Subject: Computerized telescope for astronomy clubs and families

Hello,

We sell to astronomy clubs, schools and families who drive out to a dark field, set up by torchlight and want to see a galaxy within minutes. We need a computerized telescope with its own stand. The user picks an object on a phone, and the telescope finds it and follows it. We expect to sell 4,000 a year.

The clear aperture should be at least 180 mm. With eyepiece and diagonal off, the telescope tube must fit a 500 mm space in a car boot. The whole outfit should weigh no more than 22 kg and come apart by hand into loads that one adult can carry. Seated children and standing adults both use it, so the top of the stand must go down to 750 mm and up to 1,050 mm.

It has to reach every direction, from the horizon to straight overhead. Half a turn should take less than a minute, and the object should then be in view in a low-power eyepiece. People will also want to point it by hand, and children will push it, which must not damage the drive.

It must run for eight hours away from the mains and top up a phone. It also has to work from a 12 V adapter with a 5.5 x 2.1 mm plug. Expect heavy dew and -10 to +35 °C.

Customers own accessories, so please keep to the standards: 31.75 mm eyepiece barrels, the 50.8 mm, 24 threads per inch rear thread, and the 44 mm dovetail with 15 degree flanks. The mount should also take a customer's own tube of up to 10 kg.

Our cost target is 700 euros ex works. We assemble and test in house and have a general machine shop. Our regular suppliers cover forging, sheet metal, casting, plastics, extrusion, gears, springs, optics, electronics, plating and painting.

Regards,
Product management

**Design reasoning**

**What a dark field asks of it**

Three cases set the sizes. A customer's 10 kg tube weighs 98 N, so I design the mount for 110 N. A child's push must slip something before it breaks something. Cooling from 20 to -10 °C shrinks metal around glass, and the glass must not feel it.

**Two metres of light in half a metre of tube**

A Newtonian is the cheap way to 180 mm. Even at f/4 its focal length is 720 mm. The side mirror folds out about 150 mm, which leaves 570 mm between the mirrors alone, over the 500 mm limit. A lens telescope is longer still.

I choose a Schmidt-Cassegrain of 203 mm aperture. The primary's 813 mm radius gives 406 mm of focal length. A 54 mm convex secondary, 301 mm in front of it, multiplies that by 4.9 to about 2,000 mm. The tube with its eyepiece socket is 455 mm long. The price is a 68 mm obstruction in the middle of the aperture.

**Glass that is held but not squeezed**

Over 30 K the front cell shrinks on the 212 mm corrector by about 0.1 mm (212 x 15e-6 x 30). The glass has 1.2 mm of rubber round its edge to take that. The retaining ring stops on bosses, so its screws can press the bed's 2 mm pads only to 1.6 mm.

The primary sits on a turned flange, with 0.5 mm of silicone between its bore and the sleeve. An O-ring holds it from the front, under a threaded ring that stops on a shoulder.

**Focusing with the mirror**

Moving the primary keeps the eyepiece still and needs no outside slide. Its sleeve runs 116 mm along a 45 mm baffle tube, 8 mm each way, drawn by an M6 screw in a captive brass nut. Play in the slide tilts the mirror. At the loosest fit, 0.072 mm over 116 mm lets it lean 2.1 arcminutes either way. Reflection doubles that, so the image can shift by up to 8.5 arcminutes when the knob reverses. I accept that and hold the bore to H6 and the tube to h6.

**One arm, and one axis built twice**

An equatorial head could track with one motor, but it needs a counterweight. A 7 kg tube held 159 mm off its axis takes 5.6 kg at 200 mm, and that breaks the 22 kg limit. A two-armed fork needs no weight, but it adds a second arm casting and another bearing housing. The cost target decides for a single arm.

The arm stands on a turntable, and both axes use the same shaft, bearings, clutch and worm drive, so those pieces run at 8,000 a year. The load hangs 159 mm from the shaft's end. The nearer bearing takes 110 x 189 / 16 = 1,300 N, against a static rating of about 6.5 kN for a 6005. A spacer shorter than the housing's shoulder lets the nut preload each pair and removes its play.

Battery, board and both motors ride on the turntable or in the arm, so no lead crosses either axis. A gyroscope on the board counts the turntable's turns, those by hand too. Its drift is zeroed whenever the mount stands or tracks, and an error of 3% is only 11 degrees in a turn.

**Drives that hold without power and slip when pushed**

A belt drive would need current to hold a tube that is out of balance. A single-start worm with a 3.6 degree lead angle holds it by friction. A 100 rpm motor, a 1:1 spur pair and a 96-tooth wheel give 6.25 degrees a second at 12 V and about 5 on the 9.6 V pack.

The wheel runs free between two plastic linings, pressed by a disc spring of 830 N. With a mean radius of 24.4 mm and two faces, it slips at 4.9 to 8 N m for friction of 0.12 to 0.2. That is a push of 19 to 32 N at the tube's front end. But 40 degrees tighter the spring lies flat and nothing limits the grip. The handwheel needs a stop, which isn't in the model yet. Backing off the handwheel frees the axis for pointing by hand.

**A saddle that keeps hold of the tube**

An open groove would drop the telescope if the knob were slack. Both walls of the saddle are undercut to a 38.5 mm mouth, so the 44 mm rail can only slide out lengthwise. A stop screw ends that slide 15 mm behind the balanced place.

**A stand without slack hinges**

Legs of one length can't cover 300 mm of height, so 25 mm stainless tubes telescope in 35 mm ones, both with 1 mm walls. A spreader that only limits the legs would leave play at the hinges. Here a hand nut drives the tray up a rod and forces the legs out against stops in the head. I estimate 600 N for 2 N m on the nut.

A strong hand can reach 4 N m, so 1,200 N. Each leg takes 400 N of that, which its 25 degree lean turns into 946 N across it, 251 mm from the hinge, or 238 N m. The head's stop walls are 10 mm thick, and a shoulder on each leg socket carries its shelf as far out. There 10.3 kN meets on about 200 square millimetres, at 52 MPa, or 103 if it crowds to one edge. A380 yields at about 160. Walls of 6 mm, met by sockets without that shoulder, would see about 250 at the edge, yield locally and let the legs splay under the telescope. The upper leg sees 181 MPa below its socket; 304 yields at about 205. The 8 mm hinge bolt takes 10 kN, and its bending must be worked out; it may need to be thicker.

With the legs fully out, 18.4 kg puts 60 N on each foot. Across the leg that is 25 N. The lower tube is weakest at the height mark just below the collar, 523 mm from the foot's tip, with 36 MPa, or 42 under a 10 kg tube.

**A night's supply**

A 9.6 V, 4.5 Ah lithium iron phosphate pack weighs 430 g. A lead-acid one of the same energy weighs about three times that. The pack sits inside the arm, beside the WiFi controller.

**How the pieces are made**

If a die costs 30,000 euros, it adds 7.50 euros a piece in the first year. Milling the 338 mm long arm from solid takes far more machine time than that. So the arm, turntable, base, saddle, cells, tripod head and tray are die cast in A380, with draft and about 0.4 mm of stock on machined seats. They are powder coated with the fits masked.

Covers are moulded in ASA with 2.5 mm walls, and handwheels and feet in PA6-GF30. The rail and jaw are extruded. The tube is rolled sheet. Shafts, worms and optical fittings are turned, and the wheels are hobbed brass. Legs are sawn from polished tube.

Optics, gear motors, bearings, battery, springs, star knobs and screws are bought.

**Order of assembly**

1. Build the legs, hang them in the head, then add rod, tray and hand nut.
2. Fit bearings, shaft, clutch and worm drive to the turntable, then its cover and handle.
3. Do the same in the arm; add saddle, board and battery. Bolt the arm on, close it, and screw the base to the azimuth shaft.
4. Bolt the mount to the stand.
5. Press the baffle tube into the rear cell; add focuser, tube, rail and lining. Slide in the primary, then fit the front cell and the corrector with its secondary.
6. Slide the rail into the saddle and clamp it.

**Check against the brief**

- Aperture 180 mm: met, 203.
- Tube 500 mm: met, 455.
- Mass 22 kg: met at the specified 18.4. The parts may add up to nearly a kilogram more.
- Apart by hand: met. Tube, mount and stand part at hand knobs. The tube weighs 7 kg, the rest about 12.
- Stand 750 to 1,050 mm: met, 681 to 1,180.
- Every direction: met, all round and -10 to 90 degrees. At the zenith, with the tube slid right back, the eyepiece passes 8 mm above the handle. An adapter cord could wind round the stand and pull it over, so the controller counts the turns and never slews more than one either way from where it was switched on. It goes back the other way instead, which can take up to 72 seconds. The phone asks at each start that the cord hang free, and warns when a hand has turned the mount further.
- Half a turn in a minute: met, about 36 seconds on the pack. On the adapter 6.25 degrees a second could prove too brisk, so the controller holds the motors to the pack's 5.
- Object in view: to be tested. The eyepiece shows 27 / 2,000, or 46 arcminutes. Backlash is under 5, and software takes it up.
- Pushes and hand pointing: clutches provided; slip torque to be tested. At 750 mm, 27 N on top of an upright tube tips the stand (181 N x 208 / 1,383), before a clutch slips at 32. The feet must stand wider.
- Eight hours: to be tested. Tracking should draw about 0.25 A, which gives 18 hours. Eight leave 24 Wh, about one phone charge. Steady slewing, or the USB outlet at full current throughout, will not leave eight.
- 12 V inlet, eyepiece, rear thread and dovetail: met, 5.5 x 2.1, 31.75, 50.8 at 24 per inch, and 44 mm at 15 degrees.
- A 10 kg tube: to be tested. One that reaches much further behind the axis than ours will meet the deck near the zenith. A taller arm would cure that but weigh and flex more, so I ask the buyer: may such tubes stop short of overhead?
- Dew and cold: dew not met, cold to be tested. The pack won't charge below 0 °C. The corrector will fog without a dew shield or heater, and the model has neither, so one must be added.
- 700 euros: not costed, and must be before release. The single arm, the shared axis and the castings serve it.

Weak spots that I accept, except the last:

- An eyepiece stowed in the deck's middle well clears the diagonal by only 3 mm at the zenith. With the tube slid back, the wells must be empty there.
- The tray's outermost hole lies under a leg and takes no eyepiece.
- The worm wheel has no throat, so it touches the worm on a spot that must bed in.
- Nothing stops a hand that turns the mount on past the phone's warning and pulls the adapter cord tight, which can still pull the stand over. That stays open until the cord has a breakaway coupling.

design.py (build123d, millimetres) builds the pieces and their assembly, and ends with product, the parts list, where each made piece names the folder of its shop programs. Its other words: bodies: what moves as one, the first standing still; joins: how the copies of a body hold; joints: a tree, each at 0 in the pose drawn; stops: copies that meet at the end of a range; couples: gears, screws, belts and cables; cables: drawn only; order: each copy with the way it comes from, and how far; show: about six seconds of the product at work; carries: the load of its use; yearly: how many are made in a year; spec: the ratings, loads, sizes and flows of such a product; turn: leaves its place by turning; tolerances: datums, sizes and fits that matter, by piece. Part 1 of 3:

FILE: design.py
"""A 203 mm Schmidt-Cassegrain telescope on a motorised single-arm mount and a stainless tripod."""
import math
from collections import namedtuple

from build123d import *


# ---------------------------------------------------------------- sizes
DRAFT, CAST, SKIN, STOCK = 1.5, 4, 2.5, 0.4  # draft angle, cast wall, moulded wall, machining stock
PITCH = {3: 0.5, 4: 0.7, 5: 0.8, 6: 1, 8: 1.25, 12: 1.75}
THIRDS = (0, 120, 240)

# Tripod; z = 0 is the head's top, and along a leg z = 0 is its hinge
HEAD_Z, HEAD_R, HEAD_WALL, HEAD_RIM, TRIPOD_TURN = 782, 105, 5, 13, -97
LOBE_R, LOBE_AT, LEVEL_AT, LEVEL_D = 33, 95, 113, 15
SPLAY, HINGE_R, TONGUE_R, HINGE_HOLE, STOP_PAD, HEAD_BOSS = 25, 77, 12, 8.1, 8, -18
HINGE_DROP, ROD_BOSS = STOP_PAD + TONGUE_R, -28  # the hinges and ribs under the head
STOP_WALL, STOP_DROP = (18, 28), 4  # outboard of each hinge and below it, a wall joins the cheeks and stops the spread leg
TONGUE_Y, TONGUE_ROOT, NYLON_T, CHEEK_T, BOLT_WASHER_T = 10.5, -15, 2, 6, 1.6  # a bolt's plain shank carries each tongue, pinched between nylon washers
CHEEK_IN, CHEEK_OUT, CHEEK_STEP = TONGUE_Y + NYLON_T, TONGUE_Y + NYLON_T + CHEEK_T, -11.5
CHEEK_ENDS, CHEEK_CORNER = (HINGE_R - 23, HINGE_R + STOP_WALL[0] - 1), 4  # of the cheeks' milled faces
UPPER_D, LOWER_D, LEG_WALL = 35, 25, 1
SOCKET_R, SOCKET_END, UPPER_TOP, UPPER_END = 21.7, -82, -42, -627
COLLAR_R, COLLAR_TOP, COLLAR_END, LOCK_AT, LOCK_STUD = 21.5, -582, -693, -649, 16
SEAT_FLOOR, PAD_R, PAD_W, PAD_END = UPPER_END - 2, 15.1, 12, LOCK_AT - 8  # the lock's pad
LOWER_TOP, LOWER_END, PLUG_L, FOOT_L, FOOT_TIP = -163, -813, 25, 9, 4.5
MARKS, MARK_W, MARK_DEEP = [-718 + 100 * k for k in range(5)], 1.5, 0.15  # height marks
TRAY_DROP, TRAY_R, TRAY_RIM, TRAY_HUB, TRAY_WALL, NOTCH_AT, NOTCH_D = 249, 183, 12, 18, 3, 87, 70
ROD_D, ROD_TOP, ROD_END, ROD_THREADS = 12, -2, -338, (40, 100)  # threads and lower end
BOLT_AT, SPIGOT_D = 62, 32  # mounting bolts and centring spigot
BOLT_L, BOLT_THREAD, BOLT_NECK, BOLT_ROOM = 30, 12, 6.2, 13  # out of the base, each bolt's thread drops onto a tapped floor in the head and stays captive

# Both axes share one stack; z = 0 is the shaft's big end and z runs out to the handwheel
AZIMUTH_Z, ARM_X, ALTITUDE_Z, ELEVATION, LOWEST, HIGHEST = 792, 84, 1158, 29, -10, 90
SHAFT_END_D, SHAFT_SEAT, SHAFT_FLOOR, SHAFT_SCREW_R = 30, 3, 5, 9
BEARING_ID, BEARING_OD, BEARING_W, BEARINGS, SHOULDER_D = 25, 47, 12, (8, 24), 41
BEARING_SEAT, BEARING_FIT = BEARING_OD - 0.02, BEARING_ID - 0.01  # N7 and g5 for standard 6005 ball bearings; the nut clamps the inner rings on a spacer
HUB_END, PRELOAD = BEARINGS[1] + BEARING_W, 0.15
INNER_RINGS = (BEARINGS[0], BEARINGS[1] - PRELOAD)  # drawn together, back to back, so that the axis has no play
JOURNAL_D, JOURNAL_FLATS, CLUTCH_THREAD = 16, 13, 12
HEX_FLATS, HEX_D, HEX_TIGHT = 19, 21.5, 0.04  # the drive plate is pressed on this hexagon
PLATE_D, PLATE_T, PLATE_PLAY, LINING_BORE, LINING_T, WHEEL_W, WORM_Z = 70, 3, 0.1, 16.3, 1, 8, 52
LININGS = (WORM_Z - WHEEL_W / 2 - LINING_T, WORM_Z + WHEEL_W / 2)
PLATES = (LININGS[0] - PLATE_T, LININGS[1] + LINING_T)
SPRING_Z, SPRING_H, WASHER_T, HANDWHEEL_HUB = PLATES[1] + PLATE_T, 1.1, 2.5, 14
HANDWHEEL_Z = SPRING_Z + SPRING_H + WASHER_T
SHAFT_L, END_WASHER_T = HANDWHEEL_Z + HANDWHEEL_HUB + PITCH[CLUTCH_THREAD], 2
RIM_R, RIM_SEAT, RIM_FOOT, RIM_TOP = 46, 43, 28, 38  # over the handwheel's nut
BOSS_R, BOSS_TOP, BOSS_HOLE = 54.5, 90.5, 44  # where each handwheel leaves its cover

# Worm drives; x runs from the axis to the worm, y along the worm
MODULE, WHEEL_TEETH, GEAR_TEETH, FLANK = 1, 96, 25, 20
GEAR_BACKLASH, WORM_BACKLASH = 0.1, 0.04  # the worm's is all in the wheel; the bracket is set to it in its screw holes
WORM_D, WORM_L, WORM_THREAD_L, WORM_HUB_D, WORM_SHAFT_D, WORM_SCREW = 16, 40, 26, 13, 6, -16.5
HELIX = math.degrees(math.asin(MODULE / WORM_D))
LEAD = math.pi * MODULE / math.cos(math.radians(HELIX))
WHEEL_R = WHEEL_TEETH * LEAD / (2 * math.pi)
WORM_X = WHEEL_R + WORM_D / 2
MOTOR_X, MOTOR_SCREW_R, MOTOR_L = WORM_X + GEAR_TEETH * MODULE, 8.5, 64
THRUST_Y, THRUST_THREAD, THRUST_LUG, THRUST_L, THRUST_SLOT = WORM_L / 2 + 0.01, 10, 10, 18, 1.5
LUG_Y, LUG_T, BRACKET_Z, BRACKET_T, BRACKET_EARS = THRUST_Y + 2, 4, 35, 4, [(37, -41), (37, 41)]
GEAR_Y, GEAR_BORE, GEAR_HUB_D, GEAR_HUB_L, GEAR_W, GEAR_SCREW, FLAT = 27, 4, 12, 6, 5, 3, 0.5
DRIVE_TURNS = (-70, -90)

# Base, turntable and deck, in the azimuth stack's frame
BASE_Z, BASE_R, TABLE_Z, TABLE_R, DECK_Z, DECK_R = HEAD_Z - AZIMUTH_Z, 112, 20, 120, 29, 118
DECK_LOW, DECK_EDGE, DECK_BEAD, DECK_CROWN, WELL_AT, WELL_D, WELL_FLOOR = 57, 69, 69.8, 84, 81, 33, 32
ELBOW_X, ELBOW_W, ELBOW_TOP, ELBOW_UNDER = 99.5, 68, 106, [(104, TABLE_Z), (200, 91)]
DECK_SCREWS, DECK_SCREW_Z = [(87, -55), (87, 55)], 74
HANDLE_R, HANDLE_TOP, HANDLE_SCREW_AT, HANDLE_SCREWS = 109.5, 97, 107.5, (114, 180, 246)  # screwed from below
FOOT_SCREWS = [(x, y) for x in (128, 142) for y in (-40, 40)]
GUSSET_Y, GUSSET_TOP = 26, 62  # tie the elbow to the hub
TABLE_RIBS = (0, 36, 72, 108, 162, 198, 252, 288, 324)  # clear of the wells
ELBOW_PANEL, ELBOW_SLOT, ELBOW_RELIEF = [(98, 34), (150.5, 71)], (114, 77), 0.8  # a sunk panel and a slot in each side
KEY_WAY_TURN, KEY_WAY_R, KEY_WAY_W = 200, 103, 10  # a flute in the base lets a key up to each handle screw in turn
WIRE_WAY, WIRE_PORT_AT, WIRE_HOLE, GROMMET_WALL = (132.5, -15), (-44, 43), 20, 3  # wide enough for the motor's plug
GROMMET_BORE, GROMMET_D = 15, 25
CABLE_CLIP_TURN, CABLE_CLIP_R, CABLE_CLIP_Z, CABLE_CLIP_SCREW = -54, 105, 28, 10.5

# Arm and its cover, in the altitude stack's frame: x across the arm, y up
ARM_R, ARM_TAPER, ARM_L = 78, 2.6, ALTITUDE_Z - AZIMUTH_Z - ELBOW_TOP
DISC_Z, FLOOR_Z, SEAM_Z, SEAM_TILT, FACE_Z, FACE_TILT, FACE_R, CROWN_Z = 19, 30, 47, 4, 77, 8, 66, 96
POCKET, POCKET_FLOOR, POCKET_LIP, POCKET_MOUTH, POCKET_DRAFT, BROW = (-54, 0, -248, -128), 57, 4, 100, 2, 0.8
GRIP_RIBS, GRIP_RIB_L, GRIP_RIB_TOP = (-48, -11), 16, 72  # stand over the pocket, so that the carrying hand bears on metal
COVER_SCREWS = [(-46, 42, 57), (46, 42, 57), (-56, -101, 62), (56, -101, 62), (24, -240, 80)]
BATTERY, BATTERY_AT, STRAP_SPAN, STRAP_W, STRAP_T, STRAP_HOLE = (52, 100, 38), (32, -158), 110, 12, 2, 3.4
BATTERY_PAD, PAD_SQUEEZE = (STRAP_W, 90, 3), 1
BOARD, BOARD_AT, BOARD_Z = (60, 116, 1.6), (-29, -188), 48  # its parts and sockets face the arm's inner wall
BOARD_HOLES = [(x, y) for x in (-26, 26) for y in (-42, 42)]
PLUGS = {"switch": (-2, 53, 0), "inlet": (-25.5, -29, 90), "battery": (-25.5, -10, 90), "altitude": (13, 53, 180), "azimuth": (-8, -53.5, 180)}  # x, y, turn
AUX, AUX_AT, USB, USB_AT, USB_WINDOW = (13.2, 16.5, 16.4), [(-7, -38), (11, -38)], (13.1, 5.7, 13.8), (12, -22), (17, 9)  # standard RJ12 and USB A sockets
RESET_AT, LAMPS_AT, LIGHT_PIPE, RADIO_AT, AERIAL_AT = (-4, -22.5), [(25, -31), (25, -23)], (3, 16), (14, 12), (-228, 85)
GYRO_AT = (-10, 30)  # counts the turntable's turns
SWITCH_AT, INLET_AT, PANEL_Z, STOP_AT, STOP_D = (-30, -112), (45, -232), FLOOR_Z + 1.6, 44, 8

# Saddle: 44 mm dovetail with 15 degree flanks; its walls lean 14 degrees for a stock cutter
RAIL_W, RAIL_FLANK, JAW_FLANK, RAIL_X, RAIL_ENDS = 44, 15, 14, 140, (-105, 220)
SADDLE_FACE, SADDLE_FLOOR, SADDLE_END, SADDLE_R, SADDLE_GAP, CLAMP_Z, CLAMP_L = -31, -19, 17.5, 52, 22.5, -24, 40
KNOB_R, KNOB_FOOT, KNOB_TOP = 13, -5, 27
JAW_L, JAW_T, JAW_BACK, JAW_TRAVEL = 32, 9.8, 36, 0.8  # the sliding jaw
JAW_SCREWS, JAW_SHOULDER = [(-10, -29.5), (10, -29.5)], (5, 10)
STOP_SCREW_X, STOP_SCREW_Z, BALANCE_BACK = 133.5, 66.5, -15  # meets the saddle before the diagonal can reach the handle

# Optical tube; z runs forward from the altitude axis, x toward the arm
TUBE_X = ARM_X + SADDLE_FLOOR - RAIL_X
CELL_R, CELL_DRAFT, TUBE_R, TUBE_T, TUBE_SEAT, TUBE_ENDS, APERTURE = 119, 0.7, 116, 1.5, 23, (-93, 222), 203
FRONT_RIM, REAR_RIM = TUBE_ENDS[1] - TUBE_SEAT, TUBE_ENDS[0] + TUBE_SEAT
FRONT, SHOULDER, BACK = 254, -122, -148
TUBE_SCREWS, TUBE_HOLE = (REAR_RIM - 12, FRONT_RIM + 12), 6
CORRECTOR_D, CORRECTOR_Z, CORRECTOR_T, RING_T, RING_SCREW_AT, CAP_PIN_Z = 212, 232, 5, 3, 110.5, 249
RING_Z = CORRECTOR_Z + CORRECTOR_T
GASKET_T, BED_Z = 2, CORRECTOR_Z - 1.6  # rubber beds of the corrector, free and squeezed
GASKET_WEB, GASKET_PAD = 1.2, 12  # the outer bed is squeezed only at a pad under each screw
HOLDER_D, HOLDER_THREAD, HOLDER_BORE, HOLDER_ENDS, HOLDER_FLOOR, COLLIMATION_R = 68, 62, 57, (222, 257), 250, 18
HOLDER_GROOVE, HOLDER_DISH, HOOD_END, CARRIER_Z = 25, 9, 202, 235
SECONDARY_D, SECONDARY_R, SECONDARY_T, SILICONE = 54, 265, 10, 0.5  # both mirrors are bedded in silicone
PRIMARY_D, PRIMARY_R, PRIMARY_BACK, PRIMARY_T, PRIMARY_HOLE = 206, 813, -99, 23, 54
BAFFLE_D, BAFFLE_ID, BAFFLE_SEAT, BAFFLE_FRONT, SLEEVE_FRONT, FOCUS_TRAVEL = 45, 38, 42, 75, 10, 8
SLEEVE_BACK = PRIMARY_BACK - 7
O_RING, O_RING_SEAT, O_RING_FITTED = 3, PRIMARY_BACK + PRIMARY_T + 0.5, 2.6  # a threaded ring holds the primary through an O-ring
MIRROR_RING_Z, MIRROR_RING_D, MIRROR_RING_L, MIRROR_THREAD = O_RING_SEAT + O_RING_FITTED, 64, 7, 52
CELL_HUB, CLIP_Z = SLEEVE_BACK - FOCUS_TRAVEL, SLEEVE_FRONT + FOCUS_TRAVEL
FOCUS_AT, FOCUS_D, FOCUS_SEAT, FOCUS_END, FOCUS_KNOB, FOCUS_KNURL = -62, 12, -135, -180, -154, 11
SHIM_T, WAVE_H = 0.5, 0.8
FOCUS_SHIMS = (BACK - SHIM_T, BACK - 2 * SHIM_T - WAVE_H)
PORT_THREAD, PORT_PITCH, PORT_SEAT, PORT_END = 50.8, 25.4 / 24, BACK - 2, -160  # standard 2 inch 24 TPI rear thread
BARREL, SOCKET_D, VISUAL_END, DIAGONAL_Z, EYEPIECE_Y = 31.75, 31.85, -198, -226, 72  # standard 1.25 inch barrels
FINDER_TURN, FINDER_SCREWS = 135, (-102, -116)


# ---------------------------------------------------------------- features
def tan(angle):
    return math.tan(math.radians(angle))


def polar(r, angle):
    return r * math.cos(math.radians(angle)), r * math.sin(math.radians(angle))


def outline(points):
    """A face through corners (x, y) or (x, y, radius)."""
    with BuildSketch() as sketch:
        Polygon(*[p[:2] for p in points], align=None)
        for x, y, *radius in points:
            if radius:
                fillet(sketch.vertices().sort_by_distance((x, y, 0))[0], *radius)
    return sketch.sketch


def oblong(x0, x1, y0, y1, *radius):
    return outline([(x0, y0, *radius), (x1, y0, *radius), (x1, y1, *radius), (x0, y1, *radius)])


def turned(points):
    """A profile of (r, z) revolved about z."""
    with BuildPart() as part:
        revolve(Plane.XZ * outline(points), Axis.Z)
    return part.part


def ring(outer, inner, z0, z1):
    return turned([(inner / 2, z0), (outer / 2, z0), (outer / 2, z1), (inner / 2, z1)])


def drum(r, root, tip, *edge, draft=DRAFT):
    """A drafted round body, of radius r at its root."""
    return turned([(0, root), (r, root), (r - abs(tip - root) * tan(draft), tip, *edge), (0, tip)])


def peg(d, root, tip, draft=DRAFT):
    """A drafted boss or cored hole, of diameter d at its tip."""
    return drum(d / 2 + abs(tip - root) * tan(draft), root, tip, draft=draft)


def raised(face, root, tip, draft=DRAFT):
    """A face extruded from its root, narrowing toward its tip."""
    with BuildPart() as part:
        extrude(face, abs(tip - root), taper=draft)
        if tip < root:
            mirror(about=Plane.XY, mode=Mode.REPLACE)
    return Pos(0, 0, root) * part.part


def across(points, plane=Plane.XZ, reach=400):
    """A side profile extruded both ways."""
    with BuildPart() as part:
        extrude(plane * outline(points), reach, both=True)
    return part.part


def cut(*tools):
    add(tools, mode=Mode.SUBTRACT)


def down(x, y, z):
    return Pos(x, y, z)


def up(x, y, z):
    return Pos(x, y, z) * Rot(180, 0, 0)


def radial(angle, r, z):
    return Rot(0, 0, angle) * Pos(r, 0, z) * Rot(0, 90, 0)


# Holes are drilled along -z of each place. Kinds: plain, ream, sunk (countersunk), tap (through), fine (tapped through, 1 mm pitch), blind (tapped to depth)
Holes = namedtuple("Holes", "places d depth kind", defaults=["plain"])


def sink_d(clearance):
    return 2.24 * int(clearance)


def drill(*groups):
    for places, d, depth, kind in groups:
        profile = [(0, 0.5), (d / 2, 0.5), (d / 2, -depth), (0, -depth)]
        if kind == "sunk":
            profile[1:2] = [(sink_d(d) / 2, 0.5), (sink_d(d) / 2, 0), (d / 2, (d - sink_d(d)) / 2)]
        if kind == "blind":
            core, floor = (d - PITCH[d]) / 2, -depth - 3 * PITCH[d]
            profile[-1:] = [(core, -depth), (core, floor), (0, floor - 0.6 * core)]
        tool = turned(profile)
        cut(*[place * tool for place in places])


def gear_outline(teeth, pitch_r, backlash):
    """Involute teeth, with a gap centred on +x."""
    base_r = pitch_r * math.cos(math.radians(FLANK))
    root_r, tip_r = pitch_r - 1.25 * MODULE, pitch_r + MODULE

    def roll(r):
        angle = math.acos(min(base_r / r, 1))
        return math.tan(angle) - angle

    def flank(r, side):
        return polar(r, side * math.degrees(math.pi / teeth / 2 + backlash / 2 / pitch_r + roll(r) - roll(pitch_r)))

    with BuildLine() as tooth:
        for side in (-1, 1):
            ThreePointArc(flank(root_r, side), flank(pitch_r, side), flank(tip_r, side))
        Line(flank(root_r, -1), flank(root_r, 1))
        Line(flank(tip_r, 1), Vector(flank(tip_r, -1)).rotate(Axis.Z, 360 / teeth))
    return Face(Wire([Rot(0, 0, 360 * k / teeth) * edge for k in range(teeth) for edge in tooth.edges()]))


# ---------------------------------------------------------------- tripod
BOLTS = [polar(BOLT_AT, a + 60) for a in THIRDS]
HEAD_HOLES = [
    Holes([down(0, 0, 4)], ROD_D, 7 - ROD_BOSS, "tap"),
    Holes([up(x, y, HEAD_BOSS) for x, y in BOLTS], 8, 2 - HEAD_BOSS - BOLT_ROOM, "tap"),
    Holes([Rot(0, 0, a) * Pos(HINGE_R, -CHEEK_OUT, -HINGE_DROP) * Rot(90, 0, 0) for a in THIRDS], HINGE_HOLE, 2 * CHEEK_OUT),
]


def head_form(wall):
    with BuildPart() as form:
        add(drum(HEAD_R - wall, -HEAD_RIM, -wall, 2))
        with PolarLocations(LOBE_AT, 3):
            add(drum(LOBE_R - wall, -HEAD_RIM, -wall, 2))
    return form.part


def head_casting():
    near, far = STOP_WALL
    fork = across([(-19, 15), (-9, -11, 8), (9, -11, 8), (near - 3, -STOP_DROP), (far, -STOP_DROP), (far + 0.5, 15)])
    fork &= raised(oblong(-30, 30, -CHEEK_OUT - 1.1, CHEEK_OUT + 1.1), 15, -12)
    fork -= raised(oblong(-30, near, STOCK - CHEEK_IN, CHEEK_IN - STOCK, 3), -12, 16)
    ribs = [raised(outline([(6.5, 2), (54, 13), (70, 13), (70, 18.3), (53.5, 18.3), (6.5, 7.5)]), -4, ROD_BOSS + 0.5), raised(oblong(66, 122, 13.5, 17.5), -4, -11)]
    with BuildPart() as head:
        add(head_form(0))
        cut(head_form(HEAD_WALL))
        add([peg(SPIGOT_D - 0.6, -1, 4), Rot(0, 0, 30) * peg(20, -1, ROD_BOSS)])
        with PolarLocations(0, 3):
            add([Pos(HINGE_R, 0, -HINGE_DROP) * fork, *ribs, *[rib.mirror(Plane.XZ) for rib in ribs]])
            add(raised(oblong(58, HINGE_R + 4, -14, 14), -4, -STOP_PAD))
        with Locations(*BOLTS):
            add(peg(16, -1, HEAD_BOSS))
            cut(peg(9, 0, -BOLT_ROOM))
        with Locations((LEVEL_AT, 0)):
            add(peg(LEVEL_D + 4, -1, 2.5))
            cut(ring(LEVEL_D + 0.2, 0, 0, 3))
        cut(peg(9, ROD_BOSS, 4, 1))
    return head.part


def make_tripod_head():
    with BuildPart() as head:
        add(head_casting())
        with PolarLocations(0, 3):
            cut(raised(oblong(*CHEEK_ENDS, -CHEEK_IN, CHEEK_IN, CHEEK_CORNER), -STOP_PAD, -40, 0))
            cut(*[raised(oblong(*CHEEK_ENDS, y - 5, y + 5, CHEEK_CORNER), CHEEK_STEP, -40, 0) for y in (-CHEEK_OUT - 5, CHEEK_OUT + 5)])
        drill(*HEAD_HOLES)
    return head.part


SOCKET_HOLES = [Holes([radial(90, TONGUE_Y, 0)], HINGE_HOLE, 2 * TONGUE_Y + 1)]
SOCKET_SEAT = UPPER_D + 0.25


def socket_casting():
    def shelf(x):  # meets the head's stop wall when the leg is spread; the tongue's flat top stops it folded
        return x, -STOP_DROP / math.cos(math.radians(SPLAY)) - x * tan(SPLAY)

    stops = [(-20, SOCKET_END - 1), (30, SOCKET_END - 1), shelf(30), (*shelf(TONGUE_R + 0.2), 2), (TONGUE_R - 0.4, TONGUE_R, TONGUE_R), (-20, TONGUE_R)]
    with BuildPart() as socket:
        add(drum(SOCKET_R, SOCKET_END, TONGUE_ROOT, 1, draft=0.8))
        add(raised(oblong(-16.5, 21, -11.5, 11.5, 3), -16, 16) & drum(19.6, -16, 16, draft=1) & across(stops))
        add(raised(oblong(5, 24.6, -12, 12, 6), SOCKET_END, -8, 0.8) & across(stops))  # a shoulder carries the shelf out as far as the stop wall
        cut(drum(SOCKET_SEAT / 2 - 0.3, SOCKET_END, UPPER_TOP - STOCK, draft=0.5), drum(16.5, UPPER_TOP - 1, -20, 1))
        cut(raised(oblong(-11.5, 7.5, -5, 5, 2), -21, 5), raised(oblong(0, 14, -6.5, 6.5, 2), -21, -16.5))
    return socket.part


def make_leg_socket():
    with BuildPart() as socket:
        add(socket_casting())
        cut(ring(SOCKET_SEAT, 0, SOCKET_END, UPPER_TOP))
        with PolarLocations(0, 2):
            cut(raised(oblong(-25, 25, TONGUE_Y, 25), TONGUE_ROOT, 20, 0))
        drill(*SOCKET_HOLES)
    return socket.part

def make_upper_leg():
    with BuildPart() as leg:
        add(ring(UPPER_D, UPPER_D - 2 * LEG_WALL, UPPER_END, UPPER_TOP))
    return leg.part


def make_lower_leg():
    with BuildPart() as leg:
        add(ring(LOWER_D, LOWER_D - 2 * LEG_WALL, LOWER_END, LOWER_TOP))
        cut(*[ring(LOWER_D + 1, LOWER_D - 2 * MARK_DEEP, z, z + MARK_W) for z in MARKS])
    return leg.part


COLLAR_HOLES = [Holes([radial(180, 21, LOCK_AT)], 5, 10, "tap")]
COLLAR_GUIDE = LOWER_D + 0.3


def pad_form(play):
    root, tip = SEAT_FLOOR + 1, PAD_END - 2 * play
    return drum(PAD_R + 0.22 + play, root, tip, draft=0.6) & raised(oblong(-20, -5, -PAD_W / 2 - play, PAD_W / 2 + play), root, tip, 1)

def collar_casting():
    with BuildPart() as collar:
        add(turned([(0, COLLAR_TOP), (COLLAR_R, COLLAR_TOP), (20.3, -642, 300), (15.3, COLLAR_END, 1), (0, COLLAR_END)]))
        pad = across([(-7, COLLAR_TOP), (-6, LOCK_AT - 7, 5.5), (6, LOCK_AT - 7, 5.5), (7, COLLAR_TOP)], Plane.YZ)
        add(pad & drum(21.9, COLLAR_TOP, COLLAR_END, draft=0.8) & across([(-30, 0), (-30, COLLAR_END), (-14, COLLAR_END), (-14, 0)]))
        cut(drum(SOCKET_SEAT / 2 - 0.3, COLLAR_TOP, SEAT_FLOOR + STOCK, draft=0.5))
        cut(drum(COLLAR_GUIDE / 2 - 0.3, SEAT_FLOOR + 1, COLLAR_END, draft=0.5), pad_form(0.3))
    return collar.part


def make_leg_collar():
    with BuildPart() as collar:
        add(collar_casting())
        cut(ring(SOCKET_SEAT, 0, SEAT_FLOOR, COLLAR_TOP), ring(COLLAR_GUIDE, 0, COLLAR_END, SEAT_FLOOR))
        drill(*COLLAR_HOLES)
    return collar.part


def make_lock_pad():  # hangs by its ring under the upper leg and spreads the lock's force on the lower
    with BuildPart() as pad:
        add([ring(UPPER_D - 0.2, 0, SEAT_FLOOR, UPPER_END), pad_form(0)])
        cut(peg(LOWER_D + 0.02, UPPER_END, PAD_END, 0.6))
    return pad.part


def make_leg_plug():  # guides the lower leg and keeps it in
    with BuildPart() as plug:
        add(drum(UPPER_D / 2 - LEG_WALL - 0.25, -PLUG_L, 3, 1, draft=0.6))
        cut(peg(LOWER_D + 0.2, -PLUG_L, 0, 0.6))
    return plug.part


def make_foot():  # a hard nib, so that the tripod doesn't spring on it
    tip = -(HEAD_Z - HINGE_DROP - FOOT_TIP) / math.cos(math.radians(SPLAY)) - LOWER_END
    seat = LOWER_D / 2 + 0.1
    with BuildPart() as foot:
        add(turned([(0, FOOT_L), (15.5, FOOT_L), (15.2, -3, 3), (FOOT_TIP + 0.3, -13, 3), (FOOT_TIP, tip), (0, tip)]))
        with Locations((0, 0, tip)):
            Sphere(FOOT_TIP)
        cut(turned([(0, FOOT_L), (seat + 0.12, FOOT_L), (seat, 0), (11.8, 0), (11.75, -2.5), (2, -11.7), (1.8, tip), (0, tip)]))
    return foot.part


TRAY_HOLES = [(40, 0, 33), (92, 0, 33), (144, 0, 33), (*polar(60, 120), 52), (0, 0, ROD_D + 0.6)]


def tray_form(wall):
    arm = [(0, -52 + wall), (TRAY_R - wall, -26 + wall, 2), (TRAY_R - wall, 26 - wall, 2), (0, 52 - wall)]
    with BuildPart() as form:
        with PolarLocations(0, 3):
            add(raised(outline(arm), -TRAY_RIM, -wall, 3))
        with PolarLocations(NOTCH_AT, 3, 60):  # notches for the folded legs
            cut(peg(NOTCH_D + 2 * wall, 1, -TRAY_RIM - 1, 3))
        for a in THIRDS:
            cut(Rot(0, 0, a) * Pos(HINGE_R, 0, TRAY_DROP - HINGE_DROP) * Rot(0, -SPLAY, 0) * ring(UPPER_D + 2 * wall, 0, -320, -200))
    return form.part


def tray_rib(face, x0, x1):
    """As deep as the hub up to x0, and as the rim from x1 on."""
    return raised(face, -2, -TRAY_HUB) - across([(x0, -TRAY_HUB), (x1, -TRAY_RIM), (TRAY_R, -TRAY_RIM), (TRAY_R, -TRAY_HUB)])


def make_tray():
    with BuildPart() as tray:
        add(tray_form(0))
        cut(tray_form(TRAY_WALL))
        add(peg(22, -1, -TRAY_HUB))
        ribs = [outline([(17, y * 30.5), (118, y * 22.5), (118, y * 26.3), (19, y * 34.2)][::y]) for y in (1, -1)]
        spoke = Rot(0, 0, 60) * tray_rib(oblong(9, 50.5, -2.5, 2.5), 41, 48)
        with PolarLocations(0, 3):  # ribs, deepest at the hub, carry the hand nut's force out to the legs
            add([spoke, *[tray_rib(rib, 30, 110) for rib in ribs], raised(oblong(116, 120, -34, 34), -2, -TRAY_RIM)])
        cut(*[Pos(x, y) * peg(d, -TRAY_HUB - 1, 1, 2) & ring(400, 0, -TRAY_HUB if d < 20 else -TRAY_WALL, 0) for x, y, d in TRAY_HOLES])
    return tray.part


ROD = [(ROD_D / 2 - 1, ROD_END), (ROD_D / 2, ROD_END + 1), (ROD_D / 2, ROD_TOP - 1), (ROD_D / 2 - 1, ROD_TOP)]


def make_tray_rod():  # is locked in the head by a nut; the tray slides on it, so that all of the hand nut's force spreads the legs
    with BuildPart() as rod:
        add(turned([(0, ROD_END), *ROD, (0, ROD_TOP)]))
    return rod.part


# ---------------------------------------------------------------- axes and drives
SHAFT_SCREWS = [up(*polar(SHAFT_SCREW_R, a), -SHAFT_FLOOR) for a in THIRDS]
SHAFT_HOLES = [Holes([p * Pos(0, 0, -SHAFT_FLOOR) for p in SHAFT_SCREWS], 5, 8.5, "blind"), Holes([down(0, 0, SHAFT_L)], 5, 10.5, "blind")]
JOURNAL_END, JOURNAL_R, HEX_END, FLATS_FROM = SPRING_Z - 0.4, JOURNAL_D / 2 - 0.015, LININGS[0] - 0.3, LININGS[1] + 0.2
SHAFT = [
    (SHAFT_END_D / 2 - 0.52, 0), (SHAFT_END_D / 2 - 0.02, 0.5), (SHAFT_END_D / 2 - 0.02, BEARINGS[0]), (BEARING_FIT / 2, BEARINGS[0]),
    (BEARING_FIT / 2, PLATES[0] - 1), (BEARING_ID / 2 - 1, PLATES[0]), (HEX_D / 2, PLATES[0]), (HEX_D / 2, HEX_END - 0.8), (HEX_FLATS / 2 - 0.2, HEX_END),
    (JOURNAL_R, HEX_END), (JOURNAL_R, JOURNAL_END), (CLUTCH_THREAD / 2, JOURNAL_END), (CLUTCH_THREAD / 2, SHAFT_L - 1), (CLUTCH_THREAD / 2 - 1, SHAFT_L),
]


def make_axis_shaft():
    with BuildPart() as shaft:
        add(turned([(0, 0), *SHAFT, (0, SHAFT_L)]))
        with PolarLocations((HEX_FLATS + HEX_TIGHT) / 2, 6, 30):
            cut(raised(oblong(0, 5, -8, 8), PLATES[0], LININGS[0], 0))
        with PolarLocations(JOURNAL_FLATS / 2, 2):
            cut(raised(oblong(0, 10, -10, 10), FLATS_FROM, SPRING_Z, 0))
        drill(*SHAFT_HOLES)
    return shaft.part


SPACER, SPACER_ENDS = (31, BEARING_ID + 0.2), (INNER_RINGS[0] + BEARING_W, INNER_RINGS[1])


def make_bearing_spacer():  # ground to suit its bearings, shorter than the housing's shoulder: it sets their preload and takes the rest of the nut's force
    with BuildPart() as spacer:
        add(ring(*SPACER, *SPACER_ENDS))
    return spacer.part


def shaft_hub(root):
    """The cored boss of base and saddle that the shaft's end is screwed into."""
    with BuildPart() as hub:
        add(peg(SHAFT_END_D + 9, root, SHAFT_SEAT))
        cut(ring(SHAFT_END_D - 2 * STOCK, 0, STOCK, SHAFT_SEAT))
    return hub.part


SHOULDER_LOW = BEARINGS[0] + BEARING_W - STOCK


def bearing_core():
    """The cored bore of turntable and arm, with stock on both seats."""
    mouth, foot = BEARING_OD / 2 - STOCK, BEARING_OD / 2 - 2 * STOCK
    low, high = SHOULDER_LOW, BEARINGS[1] + STOCK
    return turned([(0, BEARINGS[0]), (mouth, BEARINGS[0]), (foot, low), (SHOULDER_D / 2 - 0.1, low), (SHOULDER_D / 2 + 0.1, high), (foot, high), (mouth, HUB_END), (0, HUB_END)])


def bearing_seats():
    return [ring(BEARING_SEAT, 0, z, z + BEARING_W) for z in BEARINGS]


def make_drive_plate():  # takes the wheel's torque to the shaft without play
    with BuildPart() as plate:
        with BuildSketch():
            Circle(PLATE_D / 2)
            RegularPolygon(HEX_FLATS / 2, 6, major_radius=False, mode=Mode.SUBTRACT)
        extrude(amount=PLATE_T)
    return plate.part


def make_clutch_plate():  # slides on the flats and passes the spring's force to the linings
    with BuildPart() as plate:
        with BuildSketch() as keyed:
            Circle(JOURNAL_D / 2 + PLATE_PLAY)
            Rectangle(JOURNAL_FLATS + 2 * PLATE_PLAY, PLATE_D, mode=Mode.INTERSECT)
        with BuildSketch():
            Circle(PLATE_D / 2)
        extrude(amount=PLATE_T)
        extrude(keyed.sketch, PLATE_T, mode=Mode.SUBTRACT)
    return plate.part


def make_clutch_lining():
    with BuildPart() as lining:
        add(ring(PLATE_D, LINING_BORE, 0, LINING_T))
    return lining.part


def make_worm_wheel():  # hobbed straight through, without a throat
    twist = math.degrees(WHEEL_W * tan(HELIX) / WHEEL_R)
    teeth = gear_outline(WHEEL_TEETH, WHEEL_R, WORM_BACKLASH)
    with BuildPart() as wheel:
        loft([Pos(0, 0, side * WHEEL_W) * Rot(0, 0, side * twist) * teeth for side in (-0.5, 0.5)], ruled=True)
        Hole(JOURNAL_D / 2)
    return wheel.part


WORM_TIP_R, WORM_ROOT_R = WORM_D / 2 + MODULE, WORM_D / 2 - 1.25 * MODULE
WORM_ROOT_W = LEAD / 2 - 2.5 * MODULE * tan(FLANK)
WORM_END = [(WORM_TIP_R, WORM_THREAD_L / 2 - 2.5), (WORM_HUB_D / 2, WORM_THREAD_L / 2), (WORM_HUB_D / 2, WORM_L / 2)]
WORM = [(r, -z) for r, z in WORM_END[::-1]] + WORM_END
WORM_HOLES = [Holes([radial(-90, WORM_HUB_D / 2, WORM_SCREW)], 3, 4.5, "tap")]


def make_worm():
    first, spread = -5 * LEAD, 2.5 * tan(FLANK)
    section = [(WORM_ROOT_R + r, first + side * (WORM_ROOT_W / 2 + w)) for side, r, w in ((-1, 0, 0), (-1, 2.5, spread), (1, 2.5, spread), (1, 0, 0))]
    with BuildPart() as groove:
        with BuildLine():
            Helix(LEAD, LEAD, WORM_D / 2, center=(0, 0, first))
        sweep(Plane.XZ * outline(section), is_frenet=True)
    with BuildPart() as worm:
        add(turned([(WORM_SHAFT_D / 2, -WORM_L / 2), *WORM, (WORM_SHAFT_D / 2, WORM_L / 2)]))
        for turn in range(10):
            cut(Pos(0, 0, turn * LEAD) * groove.part)
        drill(*WORM_HOLES)
    return worm.part


WORM_SHAFT_ENDS = (-LUG_Y - THRUST_LUG, GEAR_Y + GEAR_HUB_L + GEAR_W)
WORM_SHAFT = [
    (WORM_SHAFT_D / 2 - 0.5, WORM_SHAFT_ENDS[0]), (WORM_SHAFT_D / 2 - 0.015, WORM_SHAFT_ENDS[0] + 0.5), (WORM_SHAFT_D / 2 - 0.015, GEAR_Y),
    (GEAR_BORE / 2 - 0.015, GEAR_Y), (GEAR_BORE / 2 - 0.015, WORM_SHAFT_ENDS[1] - 0.3), (GEAR_BORE / 2 - 0.3, WORM_SHAFT_ENDS[1]),
]
WORM_SHAFT_FLATS, FLAT_W = [(WORM_SHAFT_D / 2 - FLAT, WORM_SCREW), (GEAR_BORE / 2 - FLAT, GEAR_Y + GEAR_SCREW)], 4


def make_worm_shaft():
    with BuildPart() as shaft:
        add(turned([(0, WORM_SHAFT_ENDS[0]), *WORM_SHAFT, (0, WORM_SHAFT_ENDS[1])]))
        cut(*[raised(oblong(-4, 4, -5, -r), z - FLAT_W / 2, z + FLAT_W / 2, 0) for r, z in WORM_SHAFT_FLATS])
    return shaft.part


GEAR_HOLES = [Holes([radial(-90, GEAR_HUB_D / 2, GEAR_SCREW)], 3, 5, "tap")]


def make_spur_gear():
    with BuildPart() as gear:
        extrude(Pos(0, 0, GEAR_HUB_L) * gear_outline(GEAR_TEETH, GEAR_TEETH * MODULE / 2, GEAR_BACKLASH), GEAR_W, dir=(0, 0, 1))
        add(ring(GEAR_HUB_D, 0, 0, GEAR_HUB_L))
        Hole(GEAR_BORE / 2)
        drill(*GEAR_HOLES)
    return gear.part


THRUST = [(THRUST_THREAD / 2 - 0.7, 0), (THRUST_THREAD / 2, 0.7), (THRUST_THREAD / 2, THRUST_L)]


def make_thrust_bush():  # carries the worm's far end; screwed in, it takes up the end play, and a nut jammed against the lug locks it
    with BuildPart() as bush:
        add(turned([(WORM_SHAFT_D / 2, 0), *THRUST, (WORM_SHAFT_D / 2, THRUST_L)]))
        with Locations((0, 0, THRUST_L)):
            Box(THRUST_THREAD, THRUST_SLOT, 2 * THRUST_SLOT, mode=Mode.SUBTRACT)
    return bush.part


def on_lug(x, z):
    return Pos(x, LUG_Y + LUG_T, z) * Rot(-90, 0, 0)


MOTOR_SCREWS = [on_lug(MOTOR_X, WORM_Z + side * MOTOR_SCREW_R) for side in (-1, 1)]
BRACKET_TOP = BRACKET_Z + BRACKET_T
THRUST_SEAT = Pos(WORM_X, -LUG_Y - THRUST_LUG, WORM_Z) * Rot(90, 0, 0)
BRACKET_HOLES = [
    Holes([on_lug(WORM_X, WORM_Z)], 10, LUG_T + 1, "ream"), Holes([THRUST_SEAT], THRUST_THREAD, THRUST_LUG + 1, "fine"), Holes([on_lug(MOTOR_X, WORM_Z)], 7.2, LUG_T + 1),
    Holes(MOTOR_SCREWS, 3.4, LUG_T + 1, "sunk"), Holes([down(x, y, BRACKET_TOP) for x, y in BRACKET_EARS], 6, BRACKET_T + 1),
]
LUGS = [(47, 92, LUG_Y, LUG_Y + LUG_T, WORM_Z + 13), (47, 65, -LUG_Y - THRUST_LUG, -LUG_Y, WORM_Z + 9)]  # from x, to x, from y, to y, top


def thrust_core():
    return THRUST_SEAT * peg(THRUST_THREAD - 1.8, 2, -THRUST_LUG - 1.5, 0.7)


def bracket_casting():
    ear = [(43, 48, 4), (31, 48, 4), (31, 37, 3), (46.5, 20, 3)]
    base = [(66.5, -34, 1), (66.5, 20, 2), (93.5, 20, 1), (93.5, 28, 1), (53, 28, 3), *ear, *[(x, -y, r) for x, y, r in ear[::-1]], (50, -34, 3)]
    with BuildPart() as bracket:
        add(raised(outline(base), BRACKET_Z, BRACKET_TOP, 2))
        for x0, x1, y0, y1, top in LUGS:
            add(raised(oblong(x0, x1, y0 - 1, y1 + 1), BRACKET_TOP, top))
        cut(thrust_core(), Pos(WORM_X, -LUG_Y - THRUST_LUG / 2) * raised(oblong(-5.5, 5.5, -2.2, 2.2, 1), BRACKET_Z, WORM_Z - 7.5))
    return bracket.part


def make_worm_bracket():
    with BuildPart() as bracket:
        add(bracket_casting())
        for x0, x1, y0, y1, top in LUGS:
            cut(*[raised(oblong(x0 - 1, x1 + 1, edge, edge + 2), BRACKET_TOP, top, 0) for edge in (y0 - 2, y1)])
        drill(*BRACKET_HOLES)
    return bracket.part


def make_handwheel():
    dish = [(0, 0.5), (13, 0.5), (13.3, 11.5, 1), (32, 11.5, 4), (42.5, 18.5, 3), (RIM_SEAT - 0.12, RIM_FOOT), (RIM_SEAT - 0.25, RIM_TOP - 2),
            (40.5, RIM_TOP - 2), (40, 19.8, 2), (31.2, HANDWHEEL_HUB, 2), (0, HANDWHEEL_HUB)]
    spoke = raised(oblong(9.5, 45, -1.3, 1.3), HANDWHEEL_HUB - 1, RIM_TOP) & turned([(9, 12), (31.5, 12), (41.5, 19), (41.5, 34), (14, 24), (9, 20)])
    with BuildPart() as wheel:
        add(turned(dish))
        add(turned([(8.5, 13), (11.5, 13), (11.1, 21), (8.9, 21)]))
        with PolarLocations(0, 3):
            add([Rot(0, 0, a) * spoke for a in (-14, 14)])
        cut(make_nut(CLUTCH_THREAD), ring(CLUTCH_THREAD, 0, 0, 10.8), ring(CLUTCH_THREAD + 0.6, 0, 10.8, HANDWHEEL_HUB))
    return wheel.part


RIM_OUTSIDE = [(RIM_R, RIM_FOOT), (RIM_R, RIM_TOP - 1), (RIM_R - 1, RIM_TOP)]
RIM_INSIDE = [(RIM_SEAT, RIM_FOOT), (RIM_SEAT, RIM_TOP - 2), (40, RIM_TOP - 2), (40, RIM_TOP)]


def make_handwheel_rim():
    with BuildPart() as rim:
        add(turned(RIM_OUTSIDE + RIM_INSIDE[::-1]))
    return rim.part


# ---------------------------------------------------------------- mount
SHAFT_CLEARANCE = Holes(SHAFT_SCREWS, 5.5, SHAFT_FLOOR + 1, "sunk")
BASE_HOLES = [SHAFT_CLEARANCE, Holes([up(x, y, BASE_Z) for x, y in BOLTS], 8, 19, "tap")]
BASE_TOP, BOLT_BOSS = TABLE_Z - 1, 17


def key_way(wall):
    return Rot(0, 0, KEY_WAY_TURN) * raised(oblong(KEY_WAY_R - wall, 125, -KEY_WAY_W / 2 - wall, KEY_WAY_W / 2 + wall, 3 + wall), BASE_Z, BASE_TOP)


def base_casting():
    with BuildPart() as base:
        add(turned([(0, BASE_Z), (101, BASE_Z, 2), (BASE_R, BASE_TOP), (0, BASE_TOP)]))
        cut(turned([(0, BASE_TOP), (BASE_R - CAST, BASE_TOP), (98, BASE_Z + CAST, 2), (0, BASE_Z + CAST)]) - key_way(CAST), key_way(0))
        add(shaft_hub(BASE_Z + 1))
        with PolarLocations(0, 6):
            add(raised(oblong(18, 101, -1.8, 1.8), BASE_Z + CAST - 1, 2))
        with Locations(*BOLTS):
            add(peg(15, BASE_Z + 1, BASE_Z + BOLT_BOSS))
            cut(peg(5.5, BASE_Z, BASE_Z + BOLT_BOSS))
        cut(peg(SPIGOT_D, BASE_Z, -SHAFT_FLOOR))
    return base.part


def make_base():
    with BuildPart() as base:
        add(base_casting())
        cut(ring(SHAFT_END_D, 0, 0, SHAFT_SEAT))
        drill(*BASE_HOLES)
    return base.part


def bracket_pads(turn):
    return [Rot(0, 0, turn) * down(x, y, BRACKET_Z) for x, y in BRACKET_EARS]


HANDLE_FEET = [polar(HANDLE_SCREW_AT, a) for a in HANDLE_SCREWS]
POST_TOP, POST_NOSE = DECK_LOW - SKIN, 8  # each nose passes through the deck, so that the handle bears on metal
WIRE_PORTS = [Pos(ELBOW_X + GROMMET_WALL + (WIRE_PORT_AT[1] - TABLE_Z) * tan(DRAFT), *WIRE_PORT_AT) * Rot(0, 90 + DRAFT, 0), down(*WIRE_WAY, ELBOW_TOP)]
CABLE_CLIP = Rot(0, 0, CABLE_CLIP_TURN) * Pos(CABLE_CLIP_R, 0, CABLE_CLIP_Z) * Rot(0, 0, 180)
CABLE_CLIP_SEAT = CABLE_CLIP * Pos(CABLE_CLIP_SCREW, 0)
TABLE_HOLES = [
    Holes(bracket_pads(DRIVE_TURNS[0]), 5, 9, "blind"), Holes([down(x, y, DECK_SCREW_Z) for x, y in DECK_SCREWS], 3, 8.5, "blind"),
    Holes([down(x, y, DECK_LOW) for x, y in HANDLE_FEET], 4.5, 7), Holes([down(x, y, ELBOW_TOP) for x, y in FOOT_SCREWS], 6.6, CAST + 1),
    Holes(WIRE_PORTS, WIRE_HOLE, CAST), Holes([CABLE_CLIP_SEAT], 4, 9, "tap"),
]


def elbow_form(wall, stock=0):
    side, top = ELBOW_W - wall, ELBOW_TOP - wall + stock
    plan = [(ELBOW_X + wall, -side), (174 - wall, -side, 8 - wall), (189 - wall, 0, 150), (174 - wall, side, 8 - wall), (ELBOW_X + wall, side)]
    slope = [(80, 0), (210, 0), (210, top), (113 + wall / 2, top), (80 + wall / 2, 68 - wall)]
    return raised(outline(plan), TABLE_Z, ELBOW_TOP + 1) & across(slope)

def elbow_reliefs():
    (x0, z0), (x1, z1), (x, z), top = *ELBOW_PANEL, ELBOW_SLOT, ELBOW_TOP + 2
    panel, slot = [(x0, z0), (x1, z1), (x1 + 1, top), (x0, top)], [(x - 1, z), (x + 1, z), (x + 1.5, top), (x - 1.5, top)]
    return [across(side) - raised(oblong(0, 200, deep - ELBOW_W, ELBOW_W - deep), TABLE_Z, top) for side, deep in ((panel, ELBOW_RELIEF), (slot, 2 * ELBOW_RELIEF))]

def turntable_casting():
    floor, (port_y, port_z), room = TABLE_Z + CAST, WIRE_PORT_AT, GROMMET_D / 2 + 1.5
    gusset = [(0, TABLE_Z), (110, TABLE_Z), (110, GUSSET_TOP), (98, GUSSET_TOP), (64, BRACKET_Z - 1), (0, BRACKET_Z - 1)]
    grommet_rooms = [raised(oblong(95, 110, port_y - room, port_y + room), TABLE_Z, port_z + room), Pos(*WIRE_WAY) * peg(2 * room, ELBOW_TOP - 6, ELBOW_TOP)]
    with BuildPart() as table:
        add(turned([(0, TABLE_Z), (TABLE_R, TABLE_Z), (TABLE_R - 0.4, DECK_Z, 1), (TABLE_R - 4.6, DECK_Z), (TABLE_R - 5, floor, 1), (0, floor)]))
        with Locations(*[Rot(0, 0, a) for a in TABLE_RIBS]):
            add(raised(oblong(26, 117, -1.8, 1.8), floor - 1, HUB_END) & across([(0, 20), (130, 20), (130, 26.5), (20, 34), (0, 34)]))
        add(elbow_form(0, STOCK))
        cut(elbow_form(CAST), across([*ELBOW_UNDER, (200, TABLE_Z)]), *elbow_reliefs())
        cut(*[elbow_form(GROMMET_WALL) & flat for flat in grommet_rooms])
        with GridLocations(0, 2 * GUSSET_Y, 1, 2):
            add(raised(oblong(5, ELBOW_X + 2.5, -2.5, 2.5), floor - 1, GUSSET_TOP, 1) & across(gusset))
        add(CABLE_CLIP_SEAT * peg(10, floor - CABLE_CLIP_Z - 1, 0))
        add([peg(BEARING_OD + 9, TABLE_Z + 1, z) for z in (BEARINGS[0], HUB_END)])
        cut(bearing_core())
        with Locations(*bracket_pads(DRIVE_TURNS[0])):
            add(peg(10, floor - BRACKET_Z - 1, 0))
        with Locations(*DECK_SCREWS):
            add(peg(6.5, floor - 1, DECK_SCREW_Z, 1))
        with Locations(*HANDLE_FEET):
            add([peg(12.5, floor - 1, POST_TOP), peg(POST_NOSE, POST_TOP, DECK_LOW)])
            cut(peg(7.6, TABLE_Z, POST_TOP - 3.5))
    return table.part


def make_turntable():
    with BuildPart() as table:
        add(turntable_casting())
        cut(*bearing_seats(), raised(oblong(100, 200, -80, 80), ELBOW_TOP, ELBOW_TOP + 1, 0))
        drill(*TABLE_HOLES)
    return table.part


def boss(root, wall):
    return turned([(0, root), (BOSS_R - wall, root), (BOSS_R - wall - 2, BOSS_TOP - 4 - wall / 2, 2), (BOSS_R - wall - 6, BOSS_TOP - wall), (0, BOSS_TOP - wall)])


WELLS = [polar(WELL_AT, a) for a in (143, 180, 217)]


def deck_form(wall):
    r = DECK_R - wall
    with BuildPart() as form:
        add(turned([(0, DECK_Z), (r, DECK_Z), (r - 1, DECK_EDGE - wall, 3 - wall + 0.5), (r - 7, DECK_EDGE - wall), (0, DECK_CROWN - wall)]))
        if not wall:  # a bead carries the handle's line round the rim
            bead = turned([(r - 9.7, DECK_EDGE - 0.5), (r - 2.2, DECK_EDGE - 1), (r - 4, DECK_BEAD, 2), (r - 9, DECK_BEAD, 0.5)])
            add(bead & across([(-9.5, DECK_LOW), (130, DECK_LOW), (130, DECK_CROWN), (-8.5, DECK_CROWN)]))
        cut(across([(-130, DECK_LOW - wall), (-32 + wall / 2, DECK_LOW - wall, 2), (-12 + wall / 2, 90 - wall), (-130, 90)]))
        cut(across([(ELBOW_X - 0.5 - wall, DECK_Z), (130, DECK_Z), (130, 100), (ELBOW_X - 2 - wall, 100)]))
        plinth = raised(oblong(76 + wall, ELBOW_X - 0.3 - wall, wall - ELBOW_W + 0.5, ELBOW_W - 0.5 - wall), DECK_Z, 100, 1)
        add(plinth & across([(70, 0), (110, 0), (110, 98 - 1.2 * wall), (70, 72 - 1.2 * wall)]))
        add([boss(DECK_LOW - 5, wall), Pos(30, 80) * drum(16.5 - wall, DECK_LOW, 86 - wall, 1)])
        with Locations(*WELLS):
            cut(peg(WELL_D - 1 + 2 * wall, DECK_LOW + 1, WELL_FLOOR - wall))
        with Locations(*DECK_SCREWS):
            cut(peg(7 + 2 * wall, 95, DECK_SCREW_Z + SKIN - wall))
    return form.part


def deck_openings():
    return [ring(2 * BOSS_HOLE, 0, BOSS_TOP - SKIN, BOSS_TOP), *[Pos(x, y) * ring(POST_NOSE + 0.6, 0, POST_TOP, DECK_LOW) for x, y in HANDLE_FEET],
            *[Pos(x, y) * ring(3.4, 0, DECK_SCREW_Z, DECK_SCREW_Z + SKIN) for x, y in DECK_SCREWS],
            raised(oblong(ELBOW_X - 7, ELBOW_X + 4, WIRE_PORT_AT[0] - GROMMET_D / 2 - 2.5, GUSSET_Y + 5), DECK_Z, GUSSET_TOP + 2)]


def make_deck_cover():
    with BuildPart() as deck:
        add(deck_form(0))
        cut(deck_form(SKIN))
        cut(*deck_openings())
    return deck.part


HANDLE_HOLES = [Holes([up(x, y, DECK_LOW) for x, y in HANDLE_FEET], 4, 7, "blind")]


def handle_arches():
    arch = across([(-52, DECK_LOW - 1), (-43, HANDLE_TOP - 12, 13), (43, HANDLE_TOP - 12, 13), (52, DECK_LOW - 1)], Plane.YZ, 35)
    lower = across([(-140, 0), (-140, HANDLE_TOP), (-85, HANDLE_TOP), (-25, 68), (-25, 0)])
    return [Rot(0, 0, a) * Pos(110, 0) * arch & lower for a in (149, 211)]


HANDLE_UNDER = [(-33, DECK_LOW), (-25.5, DECK_EDGE + 0.4), (-10, DECK_EDGE + 0.4)]  # its ends climb the deck's step


def handle_casting():
    with BuildPart() as handle:
        add(turned([(HANDLE_R, DECK_LOW), (117.3, DECK_LOW), (116.7, HANDLE_TOP, 2.5), (HANDLE_R + 0.6, HANDLE_TOP, 2.5)]))
        add(across([(-130, DECK_LOW), *HANDLE_UNDER, (-10.3, 73, 2), (-62, HANDLE_TOP + 1, 40), (-130, HANDLE_TOP + 1)]), mode=Mode.INTERSECT)
        cut(*handle_arches())
        with Locations(*HANDLE_FEET):
            add(drum(4.4, DECK_LOW, DECK_LOW + 13, 2))
    return handle.part


def make_handle():
    with BuildPart() as handle:
        add(handle_casting())
        drill(*HANDLE_HOLES)
    return handle.part


def arm_plan(r, length):
    x, y = polar(r, -ARM_TAPER)
    foot = x - (length + y) * tan(ARM_TAPER)
    with BuildSketch() as plan:
        with BuildLine():
            Polyline((-x, y), (-foot, -length), (foot, -length), (x, y))
            ThreePointArc((x, y), (0, r), (-x, y))
        make_face()
    return plan.sketch


SEAM = Pos(0, 0, SEAM_Z) * Rot(-SEAM_TILT, 0, 0)


def arm_side():
    """All that lies on the arm's side of the seam."""
    return SEAM * raised(oblong(-400, 400, -400, 400), -200, 0, 0)


def arm_form(wall, foot):
    with BuildPart() as form:
        add(raised(arm_plan(ARM_R + 0.5 - wall, ARM_L + 1.4 - foot), 70, FLOOR_Z + wall))
        fillet(form.faces().sort_by(Axis.Z)[0].edges().sort_by(Axis.Y)[1:], 7 - wall)
        add(drum(ARM_R - 1.5 - wall, FLOOR_Z + 8, DISC_Z + wall, 2))
    return form.part


def on_foot(x, y):
    return Pos(y, -ARM_L, x - ARM_X) * Rot(90, 0, 0)


def on_board(x, y):
    return BOARD_AT[0] - x, BOARD_AT[1] + y


INNER_FLOOR = FLOOR_Z + CAST
STRAP_Z = INNER_FLOOR + BATTERY[2] + BATTERY_PAD[2] - PAD_SQUEEZE
STRAP_SCREWS = [(BATTERY_AT[0], BATTERY_AT[1] + side * STRAP_SPAN / 2) for side in (-1, 1)]
BOARD_SCREWS = [on_board(*p) for p in BOARD_HOLES]
LIGHT_PIPES = [up(*on_board(*p), FLOOR_Z) for p in LAMPS_AT]
WINDOWS = [(on_board(*USB_AT), *USB_WINDOW), *[(on_board(*p), AUX[0] + 1, AUX[1] + 1) for p in AUX_AT]]
COVER_HOLES = Holes([down(*p) for p in COVER_SCREWS], 4, 4)
ARM_HOLES = [
    Holes(bracket_pads(DRIVE_TURNS[1]), 5, 9, "blind"), Holes([on_foot(*p) for p in FOOT_SCREWS], 6, 12, "tap"), Holes([on_foot(*WIRE_WAY)], GROMMET_D + 0.5, 7),
    Holes([down(x, y, STRAP_Z) for x, y in STRAP_SCREWS], 3, 9, "blind"),
    Holes([down(x, y, BOARD_Z) for x, y in BOARD_SCREWS], 3, 9.5, "blind"), Holes([up(*INLET_AT, FLOOR_Z)], 8.2, 3),
    Holes(LIGHT_PIPES, LIGHT_PIPE[0] - 0.1, CAST + 1), Holes([up(*on_board(*RESET_AT), FLOOR_Z)], 4, CAST + 1),
]
STOP_TURN = math.degrees(math.asin((STOP_D / 2 + 1.85) / STOP_AT))
